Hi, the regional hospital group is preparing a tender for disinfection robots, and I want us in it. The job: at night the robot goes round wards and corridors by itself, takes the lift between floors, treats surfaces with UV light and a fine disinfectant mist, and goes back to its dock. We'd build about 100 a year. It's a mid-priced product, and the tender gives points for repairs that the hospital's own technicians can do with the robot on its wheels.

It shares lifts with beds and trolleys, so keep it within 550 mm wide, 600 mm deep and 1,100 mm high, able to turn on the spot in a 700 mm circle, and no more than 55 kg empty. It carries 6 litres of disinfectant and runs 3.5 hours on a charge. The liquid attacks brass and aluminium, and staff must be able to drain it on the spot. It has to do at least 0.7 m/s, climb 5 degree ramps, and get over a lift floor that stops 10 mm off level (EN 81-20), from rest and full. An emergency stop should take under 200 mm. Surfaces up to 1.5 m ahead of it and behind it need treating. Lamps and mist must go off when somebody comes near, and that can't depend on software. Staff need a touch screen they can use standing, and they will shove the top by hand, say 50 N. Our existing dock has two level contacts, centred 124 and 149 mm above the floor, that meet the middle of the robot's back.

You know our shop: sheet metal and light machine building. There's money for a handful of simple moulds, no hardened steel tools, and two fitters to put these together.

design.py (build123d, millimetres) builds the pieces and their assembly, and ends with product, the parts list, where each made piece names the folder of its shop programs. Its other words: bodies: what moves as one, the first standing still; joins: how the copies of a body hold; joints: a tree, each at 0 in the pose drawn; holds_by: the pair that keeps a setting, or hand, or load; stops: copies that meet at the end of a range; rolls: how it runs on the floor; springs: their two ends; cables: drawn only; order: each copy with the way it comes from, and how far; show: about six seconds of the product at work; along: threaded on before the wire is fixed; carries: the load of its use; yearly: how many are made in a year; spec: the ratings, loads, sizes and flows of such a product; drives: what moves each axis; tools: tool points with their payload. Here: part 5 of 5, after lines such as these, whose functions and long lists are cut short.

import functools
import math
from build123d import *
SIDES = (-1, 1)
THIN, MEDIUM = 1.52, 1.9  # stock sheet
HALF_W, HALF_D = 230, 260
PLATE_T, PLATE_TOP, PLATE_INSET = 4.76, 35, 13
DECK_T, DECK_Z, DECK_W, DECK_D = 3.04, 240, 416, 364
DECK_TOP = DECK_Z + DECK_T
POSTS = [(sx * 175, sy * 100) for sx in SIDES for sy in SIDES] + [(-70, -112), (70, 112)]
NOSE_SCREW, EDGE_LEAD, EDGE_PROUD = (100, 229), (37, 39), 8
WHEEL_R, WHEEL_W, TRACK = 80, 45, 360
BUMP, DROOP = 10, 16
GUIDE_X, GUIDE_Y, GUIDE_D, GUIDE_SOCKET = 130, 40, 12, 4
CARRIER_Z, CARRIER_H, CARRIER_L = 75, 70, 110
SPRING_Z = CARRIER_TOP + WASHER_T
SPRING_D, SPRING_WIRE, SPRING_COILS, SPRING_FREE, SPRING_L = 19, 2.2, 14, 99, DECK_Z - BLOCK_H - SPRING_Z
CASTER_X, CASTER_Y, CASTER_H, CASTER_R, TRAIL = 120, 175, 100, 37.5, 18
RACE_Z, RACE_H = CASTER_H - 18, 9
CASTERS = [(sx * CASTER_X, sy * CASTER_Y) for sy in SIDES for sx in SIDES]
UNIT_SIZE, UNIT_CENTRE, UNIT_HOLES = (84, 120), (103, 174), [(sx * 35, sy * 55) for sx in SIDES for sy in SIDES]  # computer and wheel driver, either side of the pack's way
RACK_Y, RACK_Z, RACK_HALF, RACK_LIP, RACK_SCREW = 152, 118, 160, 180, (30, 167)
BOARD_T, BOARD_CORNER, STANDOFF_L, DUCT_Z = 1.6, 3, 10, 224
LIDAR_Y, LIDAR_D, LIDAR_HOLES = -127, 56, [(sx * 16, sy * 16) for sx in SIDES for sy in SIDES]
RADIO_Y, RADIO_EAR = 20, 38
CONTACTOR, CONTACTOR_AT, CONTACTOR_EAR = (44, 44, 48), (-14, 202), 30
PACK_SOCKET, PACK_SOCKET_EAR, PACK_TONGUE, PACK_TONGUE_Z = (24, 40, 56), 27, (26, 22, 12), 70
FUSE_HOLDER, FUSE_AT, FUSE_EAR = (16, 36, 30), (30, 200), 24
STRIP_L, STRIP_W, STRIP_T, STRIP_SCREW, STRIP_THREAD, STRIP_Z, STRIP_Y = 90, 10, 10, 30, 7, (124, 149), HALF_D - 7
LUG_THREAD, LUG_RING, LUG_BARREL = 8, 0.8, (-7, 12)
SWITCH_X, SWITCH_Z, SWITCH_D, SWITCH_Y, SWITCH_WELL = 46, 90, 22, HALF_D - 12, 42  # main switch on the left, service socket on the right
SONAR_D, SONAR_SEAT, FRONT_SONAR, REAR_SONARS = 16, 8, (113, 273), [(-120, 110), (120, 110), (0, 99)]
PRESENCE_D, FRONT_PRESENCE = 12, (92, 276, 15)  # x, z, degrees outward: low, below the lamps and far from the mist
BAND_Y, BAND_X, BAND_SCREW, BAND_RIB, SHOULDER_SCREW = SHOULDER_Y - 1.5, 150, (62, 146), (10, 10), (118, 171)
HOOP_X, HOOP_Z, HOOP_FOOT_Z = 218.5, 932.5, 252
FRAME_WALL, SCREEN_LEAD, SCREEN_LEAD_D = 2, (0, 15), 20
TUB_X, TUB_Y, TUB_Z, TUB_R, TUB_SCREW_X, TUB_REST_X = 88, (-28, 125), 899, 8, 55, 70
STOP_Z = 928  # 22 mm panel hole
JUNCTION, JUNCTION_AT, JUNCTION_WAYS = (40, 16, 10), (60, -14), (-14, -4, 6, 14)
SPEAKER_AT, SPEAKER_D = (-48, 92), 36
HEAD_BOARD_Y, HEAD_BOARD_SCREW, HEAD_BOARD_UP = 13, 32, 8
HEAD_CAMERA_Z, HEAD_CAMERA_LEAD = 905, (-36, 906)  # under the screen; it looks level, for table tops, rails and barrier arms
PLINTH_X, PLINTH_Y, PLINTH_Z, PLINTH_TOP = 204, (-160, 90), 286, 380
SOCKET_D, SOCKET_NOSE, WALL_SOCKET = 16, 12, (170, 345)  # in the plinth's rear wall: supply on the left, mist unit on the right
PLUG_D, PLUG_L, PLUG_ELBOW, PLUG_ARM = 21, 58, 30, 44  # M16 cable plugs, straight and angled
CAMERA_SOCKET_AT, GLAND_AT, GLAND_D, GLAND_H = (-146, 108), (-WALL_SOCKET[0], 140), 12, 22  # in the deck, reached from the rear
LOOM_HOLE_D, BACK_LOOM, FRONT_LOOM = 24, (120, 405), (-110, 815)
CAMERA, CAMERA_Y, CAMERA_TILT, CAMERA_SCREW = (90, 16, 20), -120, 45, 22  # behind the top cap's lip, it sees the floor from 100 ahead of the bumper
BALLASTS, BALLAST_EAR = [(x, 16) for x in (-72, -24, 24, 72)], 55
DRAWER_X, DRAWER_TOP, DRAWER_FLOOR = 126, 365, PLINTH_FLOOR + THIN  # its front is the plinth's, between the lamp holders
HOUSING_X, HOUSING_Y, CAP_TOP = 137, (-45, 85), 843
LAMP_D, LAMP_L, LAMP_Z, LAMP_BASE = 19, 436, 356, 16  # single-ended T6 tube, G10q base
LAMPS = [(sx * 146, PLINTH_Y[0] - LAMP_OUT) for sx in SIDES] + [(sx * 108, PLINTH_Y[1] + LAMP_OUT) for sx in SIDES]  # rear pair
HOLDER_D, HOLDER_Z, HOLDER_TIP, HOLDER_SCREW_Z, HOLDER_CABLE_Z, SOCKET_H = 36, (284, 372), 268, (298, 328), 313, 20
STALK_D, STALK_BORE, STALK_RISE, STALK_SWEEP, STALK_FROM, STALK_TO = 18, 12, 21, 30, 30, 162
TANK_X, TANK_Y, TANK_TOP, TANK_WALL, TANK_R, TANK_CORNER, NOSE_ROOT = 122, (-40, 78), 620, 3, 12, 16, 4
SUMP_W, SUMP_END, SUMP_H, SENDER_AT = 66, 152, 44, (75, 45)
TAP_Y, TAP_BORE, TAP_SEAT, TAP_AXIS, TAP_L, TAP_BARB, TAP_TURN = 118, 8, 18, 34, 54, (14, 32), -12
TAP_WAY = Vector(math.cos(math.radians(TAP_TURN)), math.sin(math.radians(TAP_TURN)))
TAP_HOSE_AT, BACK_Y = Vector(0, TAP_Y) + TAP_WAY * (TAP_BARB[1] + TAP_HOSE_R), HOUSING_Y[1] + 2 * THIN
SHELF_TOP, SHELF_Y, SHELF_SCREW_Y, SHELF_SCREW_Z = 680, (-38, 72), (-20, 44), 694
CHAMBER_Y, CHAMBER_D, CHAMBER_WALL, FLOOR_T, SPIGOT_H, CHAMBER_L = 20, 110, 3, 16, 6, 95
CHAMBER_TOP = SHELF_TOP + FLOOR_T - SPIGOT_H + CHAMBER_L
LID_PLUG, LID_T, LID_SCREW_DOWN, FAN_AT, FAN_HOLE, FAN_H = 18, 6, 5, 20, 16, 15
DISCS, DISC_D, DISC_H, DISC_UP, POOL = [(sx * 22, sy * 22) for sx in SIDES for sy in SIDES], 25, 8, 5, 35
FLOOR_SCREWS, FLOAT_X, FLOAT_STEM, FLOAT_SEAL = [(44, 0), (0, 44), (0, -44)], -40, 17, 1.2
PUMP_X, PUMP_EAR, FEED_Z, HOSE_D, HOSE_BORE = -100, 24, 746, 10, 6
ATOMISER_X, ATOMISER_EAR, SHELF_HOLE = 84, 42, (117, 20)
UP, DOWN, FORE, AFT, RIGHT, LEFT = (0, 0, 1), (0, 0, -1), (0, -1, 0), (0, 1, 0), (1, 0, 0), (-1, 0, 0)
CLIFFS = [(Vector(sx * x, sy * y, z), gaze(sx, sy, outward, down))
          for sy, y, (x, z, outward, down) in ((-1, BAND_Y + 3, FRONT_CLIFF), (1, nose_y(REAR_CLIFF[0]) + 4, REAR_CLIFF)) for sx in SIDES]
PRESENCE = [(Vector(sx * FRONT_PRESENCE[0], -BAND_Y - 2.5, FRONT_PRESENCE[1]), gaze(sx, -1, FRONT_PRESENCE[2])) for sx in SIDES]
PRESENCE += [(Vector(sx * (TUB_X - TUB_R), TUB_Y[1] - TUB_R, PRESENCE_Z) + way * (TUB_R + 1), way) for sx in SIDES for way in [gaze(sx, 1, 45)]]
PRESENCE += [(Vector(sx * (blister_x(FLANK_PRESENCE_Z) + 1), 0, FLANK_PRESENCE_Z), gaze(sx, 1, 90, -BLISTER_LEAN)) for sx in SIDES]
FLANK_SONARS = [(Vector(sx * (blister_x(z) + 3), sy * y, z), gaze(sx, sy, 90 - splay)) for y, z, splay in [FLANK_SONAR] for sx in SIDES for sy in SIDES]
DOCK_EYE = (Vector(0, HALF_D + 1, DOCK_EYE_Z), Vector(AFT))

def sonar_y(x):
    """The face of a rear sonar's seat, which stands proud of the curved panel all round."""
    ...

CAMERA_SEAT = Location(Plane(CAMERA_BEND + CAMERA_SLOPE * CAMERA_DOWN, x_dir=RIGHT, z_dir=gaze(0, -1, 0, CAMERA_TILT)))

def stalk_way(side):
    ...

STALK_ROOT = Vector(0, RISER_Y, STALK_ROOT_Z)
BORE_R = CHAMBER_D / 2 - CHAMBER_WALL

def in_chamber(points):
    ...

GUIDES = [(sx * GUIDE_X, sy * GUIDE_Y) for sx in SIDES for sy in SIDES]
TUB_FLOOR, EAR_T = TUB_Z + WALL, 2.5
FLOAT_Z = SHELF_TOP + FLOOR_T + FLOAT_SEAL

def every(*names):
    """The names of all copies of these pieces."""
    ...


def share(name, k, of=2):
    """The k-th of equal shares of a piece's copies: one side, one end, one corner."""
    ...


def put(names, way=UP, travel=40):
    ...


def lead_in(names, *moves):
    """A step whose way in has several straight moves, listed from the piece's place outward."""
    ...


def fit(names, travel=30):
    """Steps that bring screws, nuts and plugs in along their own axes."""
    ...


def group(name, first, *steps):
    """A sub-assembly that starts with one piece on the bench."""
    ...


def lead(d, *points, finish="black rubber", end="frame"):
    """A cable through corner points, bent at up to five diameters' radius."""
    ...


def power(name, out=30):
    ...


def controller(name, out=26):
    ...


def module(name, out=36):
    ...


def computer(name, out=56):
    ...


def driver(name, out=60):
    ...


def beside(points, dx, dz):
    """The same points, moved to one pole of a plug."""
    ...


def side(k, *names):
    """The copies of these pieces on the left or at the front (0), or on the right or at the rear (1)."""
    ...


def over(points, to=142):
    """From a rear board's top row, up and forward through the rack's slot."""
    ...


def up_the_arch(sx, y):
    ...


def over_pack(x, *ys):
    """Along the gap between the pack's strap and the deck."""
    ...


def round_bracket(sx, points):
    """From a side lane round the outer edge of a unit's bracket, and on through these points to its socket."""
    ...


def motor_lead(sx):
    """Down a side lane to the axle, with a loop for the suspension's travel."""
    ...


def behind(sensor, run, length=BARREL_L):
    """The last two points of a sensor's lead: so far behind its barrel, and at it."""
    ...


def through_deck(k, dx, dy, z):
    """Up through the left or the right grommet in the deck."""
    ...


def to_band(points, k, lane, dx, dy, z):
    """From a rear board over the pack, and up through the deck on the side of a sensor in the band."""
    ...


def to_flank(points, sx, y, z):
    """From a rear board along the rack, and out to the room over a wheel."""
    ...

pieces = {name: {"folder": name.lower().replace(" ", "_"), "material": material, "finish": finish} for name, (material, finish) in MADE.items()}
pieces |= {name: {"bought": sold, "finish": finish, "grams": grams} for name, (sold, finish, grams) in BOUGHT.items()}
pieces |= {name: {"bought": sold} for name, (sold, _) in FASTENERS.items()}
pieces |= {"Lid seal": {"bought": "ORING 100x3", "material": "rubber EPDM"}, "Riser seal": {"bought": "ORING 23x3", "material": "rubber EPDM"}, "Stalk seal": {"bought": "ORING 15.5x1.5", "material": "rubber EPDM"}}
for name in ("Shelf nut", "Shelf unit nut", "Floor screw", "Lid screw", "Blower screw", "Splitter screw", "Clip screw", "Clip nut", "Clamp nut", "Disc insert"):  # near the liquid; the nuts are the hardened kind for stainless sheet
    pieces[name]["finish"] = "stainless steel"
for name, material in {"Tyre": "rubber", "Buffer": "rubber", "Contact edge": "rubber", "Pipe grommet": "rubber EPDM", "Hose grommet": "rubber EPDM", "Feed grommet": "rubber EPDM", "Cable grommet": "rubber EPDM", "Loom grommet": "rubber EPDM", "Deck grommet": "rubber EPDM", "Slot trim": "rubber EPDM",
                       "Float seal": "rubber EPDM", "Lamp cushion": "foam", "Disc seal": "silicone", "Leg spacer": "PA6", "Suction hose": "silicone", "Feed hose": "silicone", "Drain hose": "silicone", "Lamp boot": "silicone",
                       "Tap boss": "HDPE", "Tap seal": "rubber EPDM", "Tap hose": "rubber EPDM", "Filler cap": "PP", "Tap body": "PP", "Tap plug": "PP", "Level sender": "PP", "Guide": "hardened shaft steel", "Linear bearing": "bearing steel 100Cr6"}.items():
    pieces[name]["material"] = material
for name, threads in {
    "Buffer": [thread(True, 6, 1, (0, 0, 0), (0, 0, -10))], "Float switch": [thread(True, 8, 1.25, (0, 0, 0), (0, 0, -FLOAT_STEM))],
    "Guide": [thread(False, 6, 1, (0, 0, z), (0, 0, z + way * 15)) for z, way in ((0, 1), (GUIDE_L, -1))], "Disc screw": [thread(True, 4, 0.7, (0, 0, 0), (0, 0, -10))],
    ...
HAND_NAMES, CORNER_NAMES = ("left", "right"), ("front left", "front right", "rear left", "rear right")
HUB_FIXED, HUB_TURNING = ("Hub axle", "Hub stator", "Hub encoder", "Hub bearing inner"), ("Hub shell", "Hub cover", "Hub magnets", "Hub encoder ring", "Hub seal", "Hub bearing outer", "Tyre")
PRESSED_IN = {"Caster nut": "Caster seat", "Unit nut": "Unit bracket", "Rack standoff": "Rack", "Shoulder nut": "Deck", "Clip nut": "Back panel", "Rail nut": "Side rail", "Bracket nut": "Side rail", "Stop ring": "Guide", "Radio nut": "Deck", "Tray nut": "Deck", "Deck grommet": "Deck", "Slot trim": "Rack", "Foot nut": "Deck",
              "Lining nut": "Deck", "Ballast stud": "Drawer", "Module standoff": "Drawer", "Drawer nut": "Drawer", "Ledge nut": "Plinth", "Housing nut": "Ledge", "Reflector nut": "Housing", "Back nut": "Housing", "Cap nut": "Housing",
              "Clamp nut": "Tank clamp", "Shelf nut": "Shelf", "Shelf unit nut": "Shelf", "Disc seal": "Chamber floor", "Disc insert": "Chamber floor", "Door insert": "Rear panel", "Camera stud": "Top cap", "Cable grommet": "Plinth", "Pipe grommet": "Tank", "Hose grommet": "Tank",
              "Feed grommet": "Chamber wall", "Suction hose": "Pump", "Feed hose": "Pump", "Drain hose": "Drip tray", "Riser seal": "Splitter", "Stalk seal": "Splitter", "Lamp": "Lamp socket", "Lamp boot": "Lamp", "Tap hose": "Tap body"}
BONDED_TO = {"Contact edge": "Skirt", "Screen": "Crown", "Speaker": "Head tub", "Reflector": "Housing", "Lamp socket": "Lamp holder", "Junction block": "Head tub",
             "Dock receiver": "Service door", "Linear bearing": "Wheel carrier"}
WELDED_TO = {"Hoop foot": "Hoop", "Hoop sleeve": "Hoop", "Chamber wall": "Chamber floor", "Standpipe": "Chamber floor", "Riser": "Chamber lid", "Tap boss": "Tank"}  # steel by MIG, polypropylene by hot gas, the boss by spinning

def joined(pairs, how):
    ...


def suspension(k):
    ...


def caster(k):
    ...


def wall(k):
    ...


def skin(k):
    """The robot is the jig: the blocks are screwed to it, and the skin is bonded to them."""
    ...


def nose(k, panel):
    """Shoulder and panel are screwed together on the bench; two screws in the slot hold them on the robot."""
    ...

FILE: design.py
def lamp_steps(k):
    out = (0, SIDES[k // 2] * 150, 0)
    return [group(f"lamp {k + 1}", f"Lamp cap-{k + 1}", put(f"Lamp cushion-{k + 1}", DOWN), put(f"Lamp-{k + 1}", DOWN), stretched(f"Lamp boot-{k + 1}")), lead_in(f"@lamp {k + 1}", (0, 0, 24), out),
            lead_in(f"Lamp spacer-{k + 1}", (-SIDES[k % 2] * 30, 0, 0), (0, 0, -40), out)]


def holder_steps(k):
    out = SIDES[k // 2]
    return [group(f"holder {k + 1}", f"Lamp holder-{k + 1}", put(f"Lamp socket-{k + 1}", UP, 50)), put(f"@holder {k + 1}", (0, out, 0)),
            lead_in(share("Holder screw", k, 4), (0, -out * 12, 0), (0, 0, 110))]


def stretched(name):
    return {"put": [name], "in_place": "opened"}


# Drawer, head, pack, noses and lamps go on last, so each comes off again with the robot on its wheels: pack, computer and wheel driver lie behind the front nose,
# and both boards behind the rear one. The head is plugged in while it is held behind the arch, and the module's three plugs from the rear once it is seated.
order = [
    {"put": ["Base plate-1"]}, *(step for k in range(4) for step in caster(k)), *fit("Seat screw", 80),
    *(step for k in range(2) for step in suspension(k)), *fit(every("Plate screw")[len(POSTS):]),
    *(step for k in range(2) for step in (group(f"skirt {k + 1}", f"Skirt-{k + 1}", put(f"Contact edge-{k + 1}", (FORE, AFT)[k])), put(f"@skirt {k + 1}", UP, 230))), *fit(every("Skirt screw")[:4]),
    put(every("Contactor", "Pack socket", "Fuse holder", "Runner"), UP, 210), *fit("Floor unit screw", 210), *fit("Runner screw"),
    group("strap", "Battery strap-1", put("Pad-1", DOWN, 200)), put("@strap", UP, 210), *fit("Strap screw", 210),
    put(every("Post"), UP, 210), *fit(every("Plate screw")[:len(POSTS)]),
    *(group(unit.lower(), f"Unit bracket-{k + 1}", *fit(share("Rack nut", k, 4) + share("Unit nut", k)), put(f"{unit}-1", FORE), *fit(share("Unit screw", k), 50)) for k, unit in enumerate(("Computer", "Wheel driver"))),
    group("rack", "Rack-1", *fit(share("Rack nut", 1) + every("Slot trim")), put(every("Rack standoff"), FORE), put(every("Controller board", "Power board"), AFT), *fit("Board screw")),
    group("band", "Sensor band-1", *fit(every("Sonar")[:2] + side(0, "Cliff sensor") + share("Presence sensor", 0, 3)), *fit(every("Sonar nut")[:2])),
    group("deck", "Deck-1", *fit(every("Radio nut", "Tray nut", "Foot nut", "Lining nut", "Shoulder nut", "Deck grommet")), put(every("Lidar", "Lift radio", "Seat post", "Locating pin", "Camera socket", "Deck gland")),
          *fit(every("Lidar screw", "Radio screw", "Seat post screw") + ["Socket nut-3", "Gland nut-1"], 60), *(put(f"@{name}", DOWN) for name in ("computer", "wheel driver", "rack")), *fit("Rack screw", 60),
          put("@band", UP, 60), *fit("Band screw", 60)),
    put("@deck", UP, 150), *fit("Deck screw", 60),
    group("tray", "Drip tray-1", put("Drain hose-1", DOWN), put("Drain clip-1", DOWN, 230)), put("@tray", UP, 240), *fit("Tray screw", 60),
    group("arch frame", "Hoop-1", put(every("Hoop foot", "Hoop sleeve"), DOWN, 70), *wall(0), *wall(1), *fit("Hoop screw")), put("@arch frame", UP, 80), lead_in(every("Foot screw", "Lining screw"), (0, 0, 70), (0, -450, 0)),
    *(lead_in(f"{hand.title()} liner-1", (-sx * 60, 0, 0), (0, 0, -50), (0, -350, 0)) for sx, hand in zip(SIDES, HAND_NAMES)), *fit("Liner screw"),
    *fit(every("Leg spacer"), 60), *(put(f"Leg liner-{k + 1}", (-sx, 0, 0), 100) for k, sx in enumerate(SIDES)), *fit("Leg screw", 60),
    put("Crown-1", UP, 100), *fit("Crown screw", 50), *fit("Screen"),
    group("plinth", "Plinth-1", *(lead_in(share("Ledge nut", k), (0, 0, -15), (-sx * 50, 0, 0), (0, 0, 60)) for k, sx in enumerate(SIDES)),
          *(lead_in(every("Cable grommet")[2 * k:2 * k + 2], (0, -sy * 8, 0), (0, 0, 90)) for k, sy in enumerate(SIDES)),
          *(step for k in range(4) for step in holder_steps(k)),
          *fit(every("Module socket", "Mist socket")), *(lead_in(f"Socket nut-{k + 1}", (0, -25, 0), (-sx * 30, 0, 0), (0, 0, 80)) for k, sx in enumerate(SIDES))),
    lead_in("@plinth", (0, 0, 20), (0, -400, 0)), *fit("Plinth screw", 100),
    group("chamber", "Chamber floor-1", *fit("Disc insert"), put("Standpipe-1", DOWN, 60), put("Chamber wall-1", UP, 60), put("Float seal-1", UP, 110), put("Float switch-1", UP, 110), *fit("Feed grommet")),
    group("lid", "Chamber lid-1", put("Riser-1"), stretched("Lid seal-1"), put("Blower-1", UP, 60), *fit("Blower screw", 60)),
    group("pump", "Pump-1", put("Feed hose-1", RIGHT), put("Hose clip-2", RIGHT, 50)),
    group("mist unit", "Shelf-1", *fit([*every("Shelf nut", "Shelf unit nut"), "Loom grommet-1"]), put("@pump", UP, 40), put("Suction hose-1", DOWN), put("Hose clip-1", DOWN, 300),
          put("Atomiser driver-1"), *fit("Shelf unit screw", 80), put("@chamber", UP, 330), *fit("Floor screw"),
          *(put(pair, DOWN) for pair in map(list, zip(every("Disc seal"), every("Mist disc")))), put(every("Disc clamp"), DOWN), *fit("Disc screw"), put("@lid"), *fit("Lid screw", 20)),
    group("housing", "Housing-1", *fit([*every("Reflector nut", "Back nut", "Cap nut"), "Loom grommet-2"]), *fit("Reflector"), *fit("Reflector screw")),
    group("tank", "Tank-1", put("Tap boss-1", DOWN), *fit(every("Pipe grommet", "Hose grommet")), *fit("Level sender", 250)),
    group("back panel", "Back panel-1", *fit(share("Loom grommet", 1) + every("Clip nut")), put(every("Stowing clip"), AFT), *fit("Clip screw")),
    group("camera", "Camera bracket-1", *fit(["Depth camera-1"]), *fit("Camera screw")),
    group("tank clamp", "Tank clamp-1", *fit("Clamp nut"), put(every("Pad")[1:], DOWN)),
    group("top cap", "Top cap-1", put(every("Camera stud")), put("Splitter-1"), *fit("Splitter screw", 50), stretched("Riser seal-1"), put("@camera", DOWN), *fit("Camera nut")),
    *(group(f"stalk {k + 1}", f"Stalk-{k + 1}", stretched(f"Stalk seal-{k + 1}"), *fit([f"Nozzle-{k + 1}"])) for k in range(2)),
    group("module", "Ledge-1", *fit("Housing nut"), put("@housing"), *fit("Housing screw"), put("@tank", AFT, 200), put("@tank clamp", UP, 230), put("Left bracket-1", LEFT), put("Right bracket-1", RIGHT), *fit("Clamp screw", 20),
          put("@mist unit", UP, 470), *fit("Shelf screw"), put("@back panel", AFT, 100), *fit("Back screw"), put("Filler cap-1"), put("@top cap", UP, 60), *fit("Cap screw"), put("Hood-1", UP, 80), *fit("Hood screw"),
          *(put(f"@stalk {k + 1}", tuple(stalk_way(SIDES[k]))) for k in range(2))),
    lead_in("@module", (0, 0, 16), (0, -450, 0)), *fit(every("Ledge screw", "Bracket screw"), 15),
    group("tap", "Tap hose-1", put("Tap clip-1", tuple(-TAP_WAY)), put(every("Tap body", "Tap plug"), tuple(-TAP_WAY)), put("Tap seal-1")), lead_in("@tap", (0, 0, -12), (0, 200, 0)),
    lead_in("Camera plug-1", (0, 0, 20), (0, 200, 0)), *fit(every("Module plug", "Mist plug"), 120),
    group("drawer", "Drawer-1", put(every("Ballast stud", "Module standoff"), DOWN), *fit("Drawer nut"), put(every("Ballast", "Module board"), UP, 100), *fit(every("Ballast nut", "Module board screw"), 100)),
    put("@drawer", FORE, 300), *fit("Drawer screw"),
    group("head", "Head tub-1", *fit(["Depth camera-2"]), lead_in(every("Head camera screw"), (0, 12, 0), (0, 0, 60)), lead_in("Speaker-1", (0, 0, 8), (30, -50, 0), (0, 0, 80)), put(every("Junction block", "Screen board"), UP, 60),
          *fit(every("Screen board screw", "Stop button") + share("Presence sensor", 1, 3), 50), lead_in("Switch nut-3", (0, -70, 0), (0, 0, 80))),
    lead_in("@head", (0, 0, -15), (0, 300, 0)), *fit("Tub screw", 90),
    *(put(f"Skirt bridge-{k + 1}", (sx, 0, 0)) for k, sx in enumerate(SIDES)), *fit(every("Skirt screw")[4:]),
    *skin(0), *skin(1),
    group("rear panel", "Rear panel-1", *fit(every("Door insert") + every("Sonar")[2:4] + side(1, "Cliff sensor")), *fit(every("Sonar nut")[2:4])),
    put("Battery-1", FORE, 440), *fit("Battery screw"), *nose(0, "Front panel-1"), *nose(1, "@rear panel"),
    group("door", "Service door-1", *fit([*every("Charging strip", "Main switch", "Service socket", "Dock receiver"), "Sonar-5"]),
          *fit([*every("Strip screw", "Ring lug"), "Sonar nut-5", "Switch nut-1", "Switch nut-2"]), *fit("Lug screw")),
    put("@door", AFT, 80), *fit("Door screw"),
    *(step for k in range(4) for step in lamp_steps(k)), *fit("Lamp screw", 50),
]

# Rails: 25.6 V, 52 Ah pack, 50 A fuse, through the pack socket and the main switch to the fuse holder's stud.
#   Drives, 24 V, 30 A peak: from that stud through the contactor to the wheel driver and back to the pack, 6 mm2. One lead to each hub carries its phases, Hall sensors and encoder.
#   Power board, 24 V, 10 A: from that stud through the 15 A fuse, 2.5 mm2.
#   Module, 24 V, 7 A: power board relay K1, deck gland, keyed plug, module board; from there four ballasts (0.9 A each) and, through the mist socket, the shelf loom
#     (ultrasonic driver 3 A with its four discs, pump 0.2 A, blower 0.1 A, float switch, level sender).
#   12 V, 3.5 A of 5: power board to the screen board (8 W with screen and speaker) and to the computer (25 W), whose USB ports feed lidar, lift radio and both cameras (9 W).
#     The head loom carries HDMI and the touch panel's USB.
#   5 V, 0.5 A: power board to the controller board, which reads nine sonars, four cliff sensors, two contact edges, the dock receiver and the tank's level,
#     and talks CAN to driver, computer and pack. A window comparator gives the driver its enable for a direction only while it sees that edge's 8k2 end resistor,
#     so a pressed, cut or unplugged edge takes it away, with no software between.
#   Stop: one contact of the button carries the contactor's coil, the other the presence chain, so it cuts drives, lamps and mist; the unpowered driver brakes through its resistors.
#   Presence sensors, 24 V: their six contacts lie in series and feed the coils of K1, of the latch K2 and of the lamp relay, and the mist MOSFET's gate.
#     Any that opens cuts lamps and mist twice over; they stay off until the controller, which reads chain, latch and lamp rail, arms the latch afresh on the operator's word.
#   Charge, 29.2 V, 15 A: the two strips to the pack's charge poles, whose diode keeps them dead off the dock; the pack reports current, charge and temperature.
# Red and black leads are single wires, but for the two-core ones to computer, screen board, ballasts and coil and the black looms to hubs, module, mist unit and top cap camera; these and the others are sheathed looms, UV-proof where the lamps reach them.
# No lead crosses the pack's way out. Leads to the rear nose, the drawer, the head and the wheel covers have a service loop. Plugs, but for the pack's and the module's, and cable ties are left out
RED, DATA = "red rubber", "grey rubber"
PAIR = ((-0.8, "black rubber"), (0.8, RED))
SWITCH_BACK, CONTACTOR_TOP, FUSE_TOP, BALLAST_TOP, ATOMISER_TOP = SWITCH_Y - 26, PLATE_TOP + CONTACTOR[2], PLATE_TOP + FUSE_HOLDER[2], DRAWER_FLOOR + 26, SHELF_TOP + 56
PACK_TOP, PLUG_Y = PLATE_TOP + PACK_SOCKET[2], PLINTH_Y[1] + PLUG_ELBOW
OVER_PACK, UNDER_RACK, BRACKET_LANE, HEAD_BOARD_Z = DECK_Z - 8, RACK_Z - 9, UNIT_CENTRE[0] + UNIT_SIZE[0] / 2 + 16, TUB_FLOOR + HEAD_BOARD_UP + 4
JUNCTION_Z = TUB_FLOOR + JUNCTION[2] / 2
WAYS = [[(JUNCTION_AT[0] + x, y, JUNCTION_Z) for y in (16, JUNCTION_AT[1] + JUNCTION[1] / 2 - 5)] for x in JUNCTION_WAYS]
SHELF_WAY, LOOM_X = (SHELF_HOLE[0], CHAMBER_Y + SHELF_HOLE[1]), (TANK_X + HOUSING_X - THIN) / 2
cables = [
    lead(5, (-14, 165, PACK_TOP), (-14, 165, UNDER_RACK), (-14, 214, UNDER_RACK), (-18, 217, 166), (-56, 203, 166), (-51, 203, SWITCH_Z), (-51, SWITCH_BACK, SWITCH_Z), finish=RED),
    lead(5, (-41, SWITCH_BACK, SWITCH_Z), (-41, 203, SWITCH_Z), (-36, 205, 182), (FUSE_AT[0], 214, 182), (FUSE_AT[0], 214, FUSE_TOP), finish=RED),
    lead(5, (FUSE_AT[0], 207, FUSE_TOP), (FUSE_AT[0], 207, 102), (-2, 210, 102), (-2, 210, CONTACTOR_TOP), finish=RED),
    lead(5, (-2, 186, CONTACTOR_TOP), (-2, 186, UNDER_RACK), (89, 180, UNDER_RACK), (89, -206, UNDER_RACK), *beside(driver("supply", 52), 3, 0), finish=RED),
    lead(5, (14, 156, PACK_TOP), (14, 156, UNDER_RACK), (83, 156, UNDER_RACK), (83, -206, UNDER_RACK), *beside(driver("supply", 52), -3, 0)),
    lead(4, (FUSE_AT[0], 192, FUSE_TOP), (FUSE_AT[0], 192, 104), (36, 204, 118), *beside(power("supply", 40), 0, 2.5)[::-1], finish=RED),
    lead(4, (14, 165, PACK_TOP), (14, 165, 104), (14, 196, 104), *beside(power("supply", 32), 0, -2.5)[::-1]),
    lead(6, *round_bracket(1, driver("right", 62))[::-1], (126, -100, 162), *motor_lead(1), end="right carrier"),
    lead(6, *driver("left", 62)[::-1], (83, -208, DUCT_Z), (10, -190, DUCT_Z), (-40, -92, DUCT_Z), (-97, -92, DUCT_Z), *motor_lead(-1), end="left carrier"),
    lead(4, *over(power("computer")), *over_pack(6, 110, -60), (-6, -194, DUCT_Z + 6), (-79, -204, DUCT_Z), *computer("12 V", 52), finish=RED),
    lead(4, *over(power("head"), 141), (100, 134, DUCT_Z), (160, 74, 208), (172, 22, 208), *up_the_arch(1, 22), (96, 22, HOOP_Z), (58, 18, 914), (58, 56, 914), (20, 56, 914), (20, HEAD_BOARD_Y + 9, HEAD_BOARD_Z), finish=RED),
    lead(4, *power("logic", 36), *controller("logic", 36)[::-1], finish=DATA),
    lead(3, *power("contactor", 28), (4, 190, 160), (-26, 196, 120), (-26, 196, CONTACTOR_TOP)),
    lead(4, *over(power("stop"), 134), (104, 124, DUCT_Z), (170, 68, 214), *up_the_arch(1, 68), (100, 68, 920), (48, 68, 920), (48, 36, 921), (74, 36, 918), *WAYS[3], finish="yellow rubber"),
    lead(4, *WAYS[0][::-1], (34, 70, JUNCTION_Z), (0, 72, STOP_Z), (0, TUB_Y[1] - 28, STOP_Z), finish="yellow rubber"),
    lead(6, *over(power("module", 42), 126), (-100, 126, DUCT_Z - 2), (-130, 132, 208), (*GLAND_AT, 208), (*GLAND_AT, DECK_TOP + GLAND_H + 12), (GLAND_AT[0], PLUG_Y, WALL_SOCKET[1] - PLUG_ARM - 9),
         (GLAND_AT[0], PLUG_Y, WALL_SOCKET[1] - PLUG_ARM)),
    *(lead(4, (x, 165, PACK_TOP), (x, 165, 104), (x, 194, 104), (x, 198, z + 48), (LUG_BARREL[0] + dx, 227, z + 48), (LUG_BARREL[0], 227, z), (LUG_BARREL[0], STRIP_Y - LUG_BARREL[1], z), finish=finish)
      for z, x, dx, (_, finish) in zip(STRIP_Z, (-6, 6), (-14, 8), PAIR)),
    lead(3, (-14, 154, PACK_TOP), (-14, 154, 104), (-43, 190, 112), *controller("pack", 28)[::-1], finish=DATA),
    lead(5, (SWITCH_X, SWITCH_BACK, SWITCH_Z), (SWITCH_X, 202, SWITCH_Z), (66, 226, 165), (46, 204, DUCT_Z), (46, 140, DUCT_Z), *over_pack(16, 100, -60), (-14, -180, DUCT_Z), (-40, -218, DUCT_Z - 1), (-79, -218, DUCT_Z - 1), *computer("network", 64), finish=DATA),
    lead(3, *over(controller("driver")), *over_pack(-6, 100, -60), (40, -198, OVER_PACK), (99, -198, OVER_PACK), *driver("control", 44), finish=DATA),
    lead(3, *computer("CAN", 58)[::-1], (-70, -212, DUCT_Z - 2), (70, -200, DUCT_Z - 2), *driver("CAN", 46), finish=DATA),
    lead(4, (0, LIDAR_Y + LIDAR_D / 2, 252), (0, -82, 252), (-36, -78, 252), (-56, -70, 272), *through_deck(0, 5, -3, 272)[::-1], (-110, -90, 190), *round_bracket(-1, computer("lidar", 60)), finish=DATA),
    lead(4, (0, RADIO_Y - 22, 252), (0, -30, 252), (-36, -42, 252), (-56, -50, 272), *through_deck(0, 5, 3, 272)[::-1], (-110, -84, 200), *round_bracket(-1, computer("radio", 60)), finish=DATA),
    lead(5, *round_bracket(-1, computer("head", 60))[::-1], (-156, -84, 190), (-180, -56, 208), (-HOOP_X, -20, 200), (-HOOP_X, 22, 240), *up_the_arch(-1, 22)[1:],
         (-96, 22, HOOP_Z), (-56, 16, 914), (-56, 64, 914), (-20, 64, 914), (-20, HEAD_BOARD_Y + 9, HEAD_BOARD_Z), finish=DATA),
    lead(4, *round_bracket(-1, computer("head camera", 52))[::-1], (-156, -70, 208), (-170, 68, 208), *up_the_arch(-1, 68), (-100, 68, 920), (-80, 68, 920), (-80, -10, HEAD_CAMERA_LEAD[1]),
         *((HEAD_CAMERA_LEAD[0], y, HEAD_CAMERA_LEAD[1]) for y in (-10, TUB_Y[0])), finish=DATA),
    lead(4, (*CAMERA_SOCKET_AT, DECK_TOP - 16), (*CAMERA_SOCKET_AT, 200), (-104, 66, 200), (-104, -74, 180), *round_bracket(-1, computer("camera", 52)), finish=DATA),
    *(lead(3, *to_band(controller(f"sonar {k + 1}"), k, 34, 5, 0, 268), (sx * FRONT_SONAR[0], -110, FRONT_SONAR[1]), (sx * FRONT_SONAR[0], 18 - BAND_Y, FRONT_SONAR[1]), finish=DATA) for k, sx in enumerate(SIDES)),
    *(lead(2.5, *to_band(controller(f"cliff {k + 1}"), k, 42, 3, 5, 266), (sx * 104, -76, 266), (sx * 136, -84, 274), (sx * 136, -118, 278), *behind(CLIFFS[k], 6), finish=DATA) for k, sx in enumerate(SIDES)),
    *(lead(2.5, *to_band(power(f"presence {k + 1}"), k, 26, 1, -5, FRONT_PRESENCE[1]), *behind(PRESENCE[k], 14), finish=DATA) for k in range(2)),
    *(lead(2.5, *to_flank(power(f"presence {k + 3}"), sx, 134, 196), (sx * 192, 20, 196), *behind(PRESENCE[k + 4], 14), finish=DATA) for k, sx in enumerate(SIDES)),
    *(lead(3, *to_flank(controller(f"sonar {k + 6}", 26 + 4 * (k // 2)), sx, 141 + 2 * sy, 188 + 2 * sy), (sx * 192, sy * 50, 186), *behind(FLANK_SONARS[k], 14, 18), finish=DATA)
      for k, (sx, sy) in enumerate((sx, sy) for sx in SIDES for sy in SIDES)),
    *(lead(3, *controller(f"sonar {k + 3}", 36), (x / 2, 218, 196), (x, 212, z + 40), (x, 212, z), (x, sonar_y(x) - 18, z), finish=DATA) for k, (x, z) in enumerate(REAR_SONARS[:2])),
    *(lead(2.5, *controller(f"cliff {k + 3}", 34), (sx * 70, 208, 206), (sx * 120, 206, 196), *behind(CLIFFS[k + 2], 14), finish=DATA) for k, sx in enumerate(SIDES)),
    lead(3, *controller("sonar 5", 50), (-70, 228, 200), (12, 230, 200), (0, 230, REAR_SONARS[2][1]), (0, HALF_D - 17, REAR_SONARS[2][1]), finish=DATA),
    lead(2.5, *controller("dock", 52), (-60, 222, 190), (20, 234, 190), (14, 234, 100), *behind(DOCK_EYE, 14), finish=DATA),
    lead(3, *controller("front edge"), (-22, 188, 116), (EDGE_LEAD[0], 174, 116), (EDGE_LEAD[0], 168, EDGE_LEAD[1]), (EDGE_LEAD[0], -249, EDGE_LEAD[1]), finish=DATA),
    lead(3, *controller("rear edge", 32), (-30, 230, 110), (-30, 230, 60), (-EDGE_LEAD[0], 232, EDGE_LEAD[1]), (-EDGE_LEAD[0], 249, EDGE_LEAD[1]), finish=DATA),
    lead(2, (*SCREEN_LEAD, 942), (*SCREEN_LEAD, 921), (-8, 80, 918), (8, 80, 914), (8, HEAD_BOARD_Y + 9, HEAD_BOARD_Z), finish=DATA),
    *(lead(1.5, (SPEAKER_AT[0], SPEAKER_AT[1] - 9, 913 + dz), (SPEAKER_AT[0], 74, 913 + dz), (-30, 60, 907 + dz), (-10, 46, 907 + dz), (-10, 32, 913 + dz), (-10, HEAD_BOARD_Y + 9, 913 + dz), finish=finish) for dz, finish in PAIR),
    *(lead(2.5, *behind(sensor, 8)[::-1], *run, (way[0][0] - 4, 40, JUNCTION_Z), *way, finish=DATA)
      for sensor, run, way in zip(PRESENCE[2:4], ([(-58, 114, 908), (-30, 114, JUNCTION_Z), (44, 96, JUNCTION_Z)], [(60, 84, JUNCTION_Z)]), WAYS[1:3])),
    lead(6, *((-WALL_SOCKET[0], y, WALL_SOCKET[1]) for y in (PLINTH_Y[1] - 16, 10)), (-60, 30, 354), (42, 0, 354), *module("supply", 54)[::-1]),
    *(lead(3, *module(f"ballast {k + 1}"), (x, -22, 334), (x, -22, BALLAST_TOP), finish=RED) for k, (x, _) in enumerate(BALLASTS)),
    *(lead(4, (BALLASTS[b][0], y0, BALLAST_TOP), (BALLASTS[b][0], y0, 336), (math.copysign(92, x), y1, 330), (math.copysign(140, x), y1, HOLDER_CABLE_Z), (x, y - math.copysign(50, y), HOLDER_CABLE_Z),
           *((x, y + math.copysign(2, y), z) for z in (HOLDER_CABLE_Z, LAMP_Z - SOCKET_H)), finish="white rubber")
      for (x, y), b, y0, y1 in zip(LAMPS, (0, 3, 1, 2), (0, 0, 40, 40), (-70, -70, -120, -120))),
    lead(6, *module("mist", 50), *((WALL_SOCKET[0], y, WALL_SOCKET[1]) for y in (-130, PLINTH_Y[1] - 16))),
    lead(6, (WALL_SOCKET[0], PLUG_Y, WALL_SOCKET[1] + PLUG_ARM), (WALL_SOCKET[0], PLUG_Y, BACK_LOOM[1] + 4), (126, PLUG_Y, BACK_LOOM[1]), (126, 52, BACK_LOOM[1]), (LOOM_X, SHELF_WAY[1], TANK_TOP + 10),
         (SHELF_WAY[0] + 4, SHELF_WAY[1], 664), (SHELF_WAY[0] + 4, SHELF_WAY[1], 722), (ATOMISER_X + 17, SHELF_WAY[1], 722)),
    lead(4, (CAMERA_SEAT * Pos(-CAMERA[0] / 2, 0, CAMERA[2] / 2)).position, (FRONT_LOOM[0], CAMERA_Y, 822), (FRONT_LOOM[0], -20, FRONT_LOOM[1]), (-126, 79, 770), (-LOOM_X, 79, 660), (-LOOM_X, 56, 600),
         (-126, 56, BACK_LOOM[1]), (-126, 146, BACK_LOOM[1]), (-134, 146, 350), (*CAMERA_SOCKET_AT, 322), (*CAMERA_SOCKET_AT, DECK_TOP + PLUG_L)),
    *(lead(1.5, *((SENDER_AT[0], SENDER_AT[1] + dy, z) for z in (TANK_TOP + 10, 642)), (SHELF_WAY[0] + 1, SHELF_WAY[1] - 7 + dy, 642), (SHELF_WAY[0] + 1, SHELF_WAY[1] - 7 + dy, 706),
           (ATOMISER_X + 17, SHELF_WAY[1] - 7 + dy, 706), finish=finish) for dy, finish in PAIR),

    *(lead(2, (x, y, z), (x, y, 655 + 2 * k), (60, y, 655 + 2 * k), (SHELF_WAY[0] - 4, SHELF_WAY[1] + 2.5 * k - 5, 655 + 2 * k), (SHELF_WAY[0] - 4, SHELF_WAY[1] + 2.5 * k - 5, 698), (ATOMISER_X + 17, SHELF_WAY[1] + 2.5 * k - 5, 698), finish="yellow rubber")
      for k, (x, y, z) in enumerate((*p, SHELF_TOP + DISC_UP) for p in in_chamber(DISCS))),
    *(lead(1.5, (FLOAT_X, CHAMBER_Y + dy, FLOAT_Z - FLOAT_STEM), (FLOAT_X, CHAMBER_Y + dy, 650), (0, 50 + dy, 650), (SHELF_WAY[0] - 3, SHELF_WAY[1] + 6 + dy, 650), (SHELF_WAY[0] - 3, SHELF_WAY[1] + 6 + dy, 698),
           (ATOMISER_X + 17, SHELF_WAY[1] + 6 + dy, 698), finish=finish) for dy, finish in PAIR),
    *(lead(1.5, (ATOMISER_X, 12 + dy, ATOMISER_TOP), (ATOMISER_X, 12 + dy, 812), (PUMP_X, 12 + dy, 812), (PUMP_X, 12 + dy, FEED_Z + 10), finish=finish) for dy, finish in PAIR),
    *(lead(1.5, (ATOMISER_X, 40 + dy, ATOMISER_TOP), (ATOMISER_X, 40 + dy, 798), (20, 40 + dy, 798), finish=finish) for dy, finish in PAIR),
]

product = {
    "name": "Lift-riding disinfection robot",
    "yearly": 100,
    "pieces": pieces,
    "bodies": {
        "frame": ["Base plate-1"],
        **{f"{hand} carrier": side(k, "Wheel carrier", "Linear bearing", "Spring washer", "Axle cap", "Axle screw", *HUB_FIXED) for k, hand in enumerate(HAND_NAMES)},
        **{f"{hand} wheel": side(k, *HUB_TURNING) for k, hand in enumerate(HAND_NAMES)},
        **{f"{corner} {part}": [f"Caster {part}-{k + 1}"] for k, corner in enumerate(CORNER_NAMES) for part in ("fork", "wheel")},
        "tap plug": ["Tap plug-1"],
    },
    "joins": [
        *joined(PRESSED_IN, "press"), *joined(BONDED_TO, "glue"), *joined(WELDED_TO, "weld"),
        *([copy, host, "press"] for k, host in enumerate(every("Unit bracket", "Rack", "Rack")) for copy in share("Rack nut", k, 4)),
        *([clip, hose, "clamp"] for clip, hose in zip(every("Hose clip", "Drain clip", "Tap clip", "Stowing clip"), every("Suction hose", "Feed hose", "Drain hose") + 3 * every("Tap hose"))),
        *([copy, f"{hand.title()} skin-1", "glue"] for k, hand in enumerate(HAND_NAMES) for copy in side(k, "Wall block", "Foot block", "Cover block")),
        *([copy, host, "press"] for copy, host in zip(every("Loom grommet"), every("Shelf", "Housing", "Back panel", "Back panel"))),
        ["Level sender-1", "Pipe grommet-2", "press"],
        *([copy, f"Guide block-{k + 1}", "press"] for k in range(2) for copy in share("Block dowel", k)),
        *([copy, host, "glue"] for copy, host in zip(every("Cliff sensor"), every("Sensor band", "Sensor band", "Rear panel", "Rear panel"))),
        *([copy, host, "glue"] for copy, host in zip(every("Presence sensor"), every("Sensor band", "Sensor band", "Head tub", "Head tub", "Wheel cover"))),
        *([pad, host, "glue"] for pad, host in zip(every("Pad"), every("Battery strap", "Tank clamp", "Tank clamp"))),
        *([f"Hub axle-{k}", f"Axle cap-{k}", "clamp"] for k in (1, 2)),
    ],
    "joints": [
        *({"name": f"{hand} suspension", "type": "slide", "on": "frame", "moves": f"{hand} carrier", "at": [sx * GUIDE_X, GUIDE_Y, CARRIER_Z + CARRIER_H / 2], "axis": UP, "range": [-DROOP, BUMP]} for sx, hand in zip(SIDES, HAND_NAMES)),
        *({"name": f"{hand} wheel", "type": "hinge", "on": f"{hand} carrier", "moves": f"{hand} wheel", "at": [sx * TRACK / 2, 0, WHEEL_R], "axis": RIGHT} for sx, hand in zip(SIDES, HAND_NAMES)),
        *({"name": f"{corner} swivel", "type": "hinge", "on": "frame", "moves": f"{corner} fork", "at": [x, y, RACE_Z + RACE_H / 2], "axis": UP} for (x, y), corner in zip(CASTERS, CORNER_NAMES)),
        *({"name": f"{corner} caster", "type": "hinge", "on": f"{corner} fork", "moves": f"{corner} wheel", "at": [x, y + TRAIL, CASTER_R], "axis": RIGHT} for (x, y), corner in zip(CASTERS, CORNER_NAMES)),
        {"name": "drain tap", "type": "hinge", "on": "frame", "moves": "tap plug", "at": [0, TAP_Y, PLINTH_TOP - TAP_AXIS], "axis": AFT, "range": [0, 90], "holds_by": ["Tap plug-1", "Tap body-1"]},
    ],
    "stops": [{"joint": f"{hand} suspension", "at": end, "between": pair} for k, hand in enumerate(HAND_NAMES)
              for end, pair in ((BUMP, [f"Wheel carrier-{k + 1}", f"Buffer-{k + 1}"]), (-DROOP, [f"Linear bearing-{4 * k + 1}", f"Stop ring-{2 * k + 1}"]))],
    "springs": [{"copy": f"Spring-{k + 1}", "from": [f"{HAND_NAMES[k // 2]} carrier", [x, y, SPRING_Z]], "to": ["frame", [x, y, SPRING_Z + SPRING_L]]} for k, (x, y) in enumerate(GUIDES)],
    # The speed is the motors' own; the controller keeps to 0.8 m/s, 0.5 m/s down ramps and 1.5 m/s2, with all four casters down, and creeps backward and where a sensor sees something near. The driver's current
    # limit and its resistors hold an emergency stop to rated torque: it takes 170 mm, and with an empty tank the robot nods on its springs. Peak torque is for sills.
    "drives": [{"joint": f"{hand} wheel", "by": [f"Hub stator-{k + 1}", f"Hub magnets-{k + 1}"], "rated": 4.7, "peak": 10, "speed": 1080, "brake": False} for k, hand in enumerate(HAND_NAMES)],
    "rolls": {"along": FORE, "wheels": [*([f"{hand} wheel", f"Tyre-{k + 1}"] for k, hand in enumerate(HAND_NAMES)), *([f"{corner} caster", f"Caster wheel-{k + 1}"] for k, corner in enumerate(CORNER_NAMES))]},
    "tools": [{"on": "Tank-1", "at": [0, sum(TANK_Y) / 2, (PLINTH_TOP + TANK_TOP) / 2], "payload_kg": 6}],
    "carries": [{"on": ["Tank-1"], "newtons": 60}],
    "cables": cables,
    "order": order,
    "show": [
        {"move": {"roll": 500}, "seconds": 1.6},
        {"light": True, "seconds": 0.6},
        {"move": {"left suspension": 6, "right suspension": 6}, "seconds": 0.4},
        {"move": {"left suspension": 0, "right suspension": 0}, "seconds": 0.4},
        {"move": {"roll": 800}, "seconds": 1.2},
        {"move": {f"{corner} swivel": 180 for corner in CORNER_NAMES}, "seconds": 0.7},
        {"move": {"roll": 0}, "seconds": 1.8},
    ],
    "spec": {"size": [484, 536, 974], "grams": 54400, "volts": 25.6, "watts": 230, "run_hours": 3.5,
             "flows": [{"of": "water", "bar": 0.1, "in": [PUMP_X, CHAMBER_Y, PLINTH_TOP + 12], "out": [-BORE_R + 3, CHAMBER_Y, FEED_Z], "bore": 3},
                       {"of": "water", "bar": 0.03, "in": [0, TAP_Y, PLINTH_TOP - 4], "out": [TAP_HOSE_AT.X, TAP_HOSE_AT.Y, PLINTH_TOP], "open": {"drain tap": 90}, "shut": {"drain tap": 0}, "bore": 6},
                       *({"of": "air", "bar": 0.001, "in": [0, CHAMBER_Y + FAN_AT, CHAMBER_TOP], "out": list(STALK_ROOT + stalk_way(sx) * (STALK_TO - 3)), "bore": 8} for sx in SIDES)]},
}
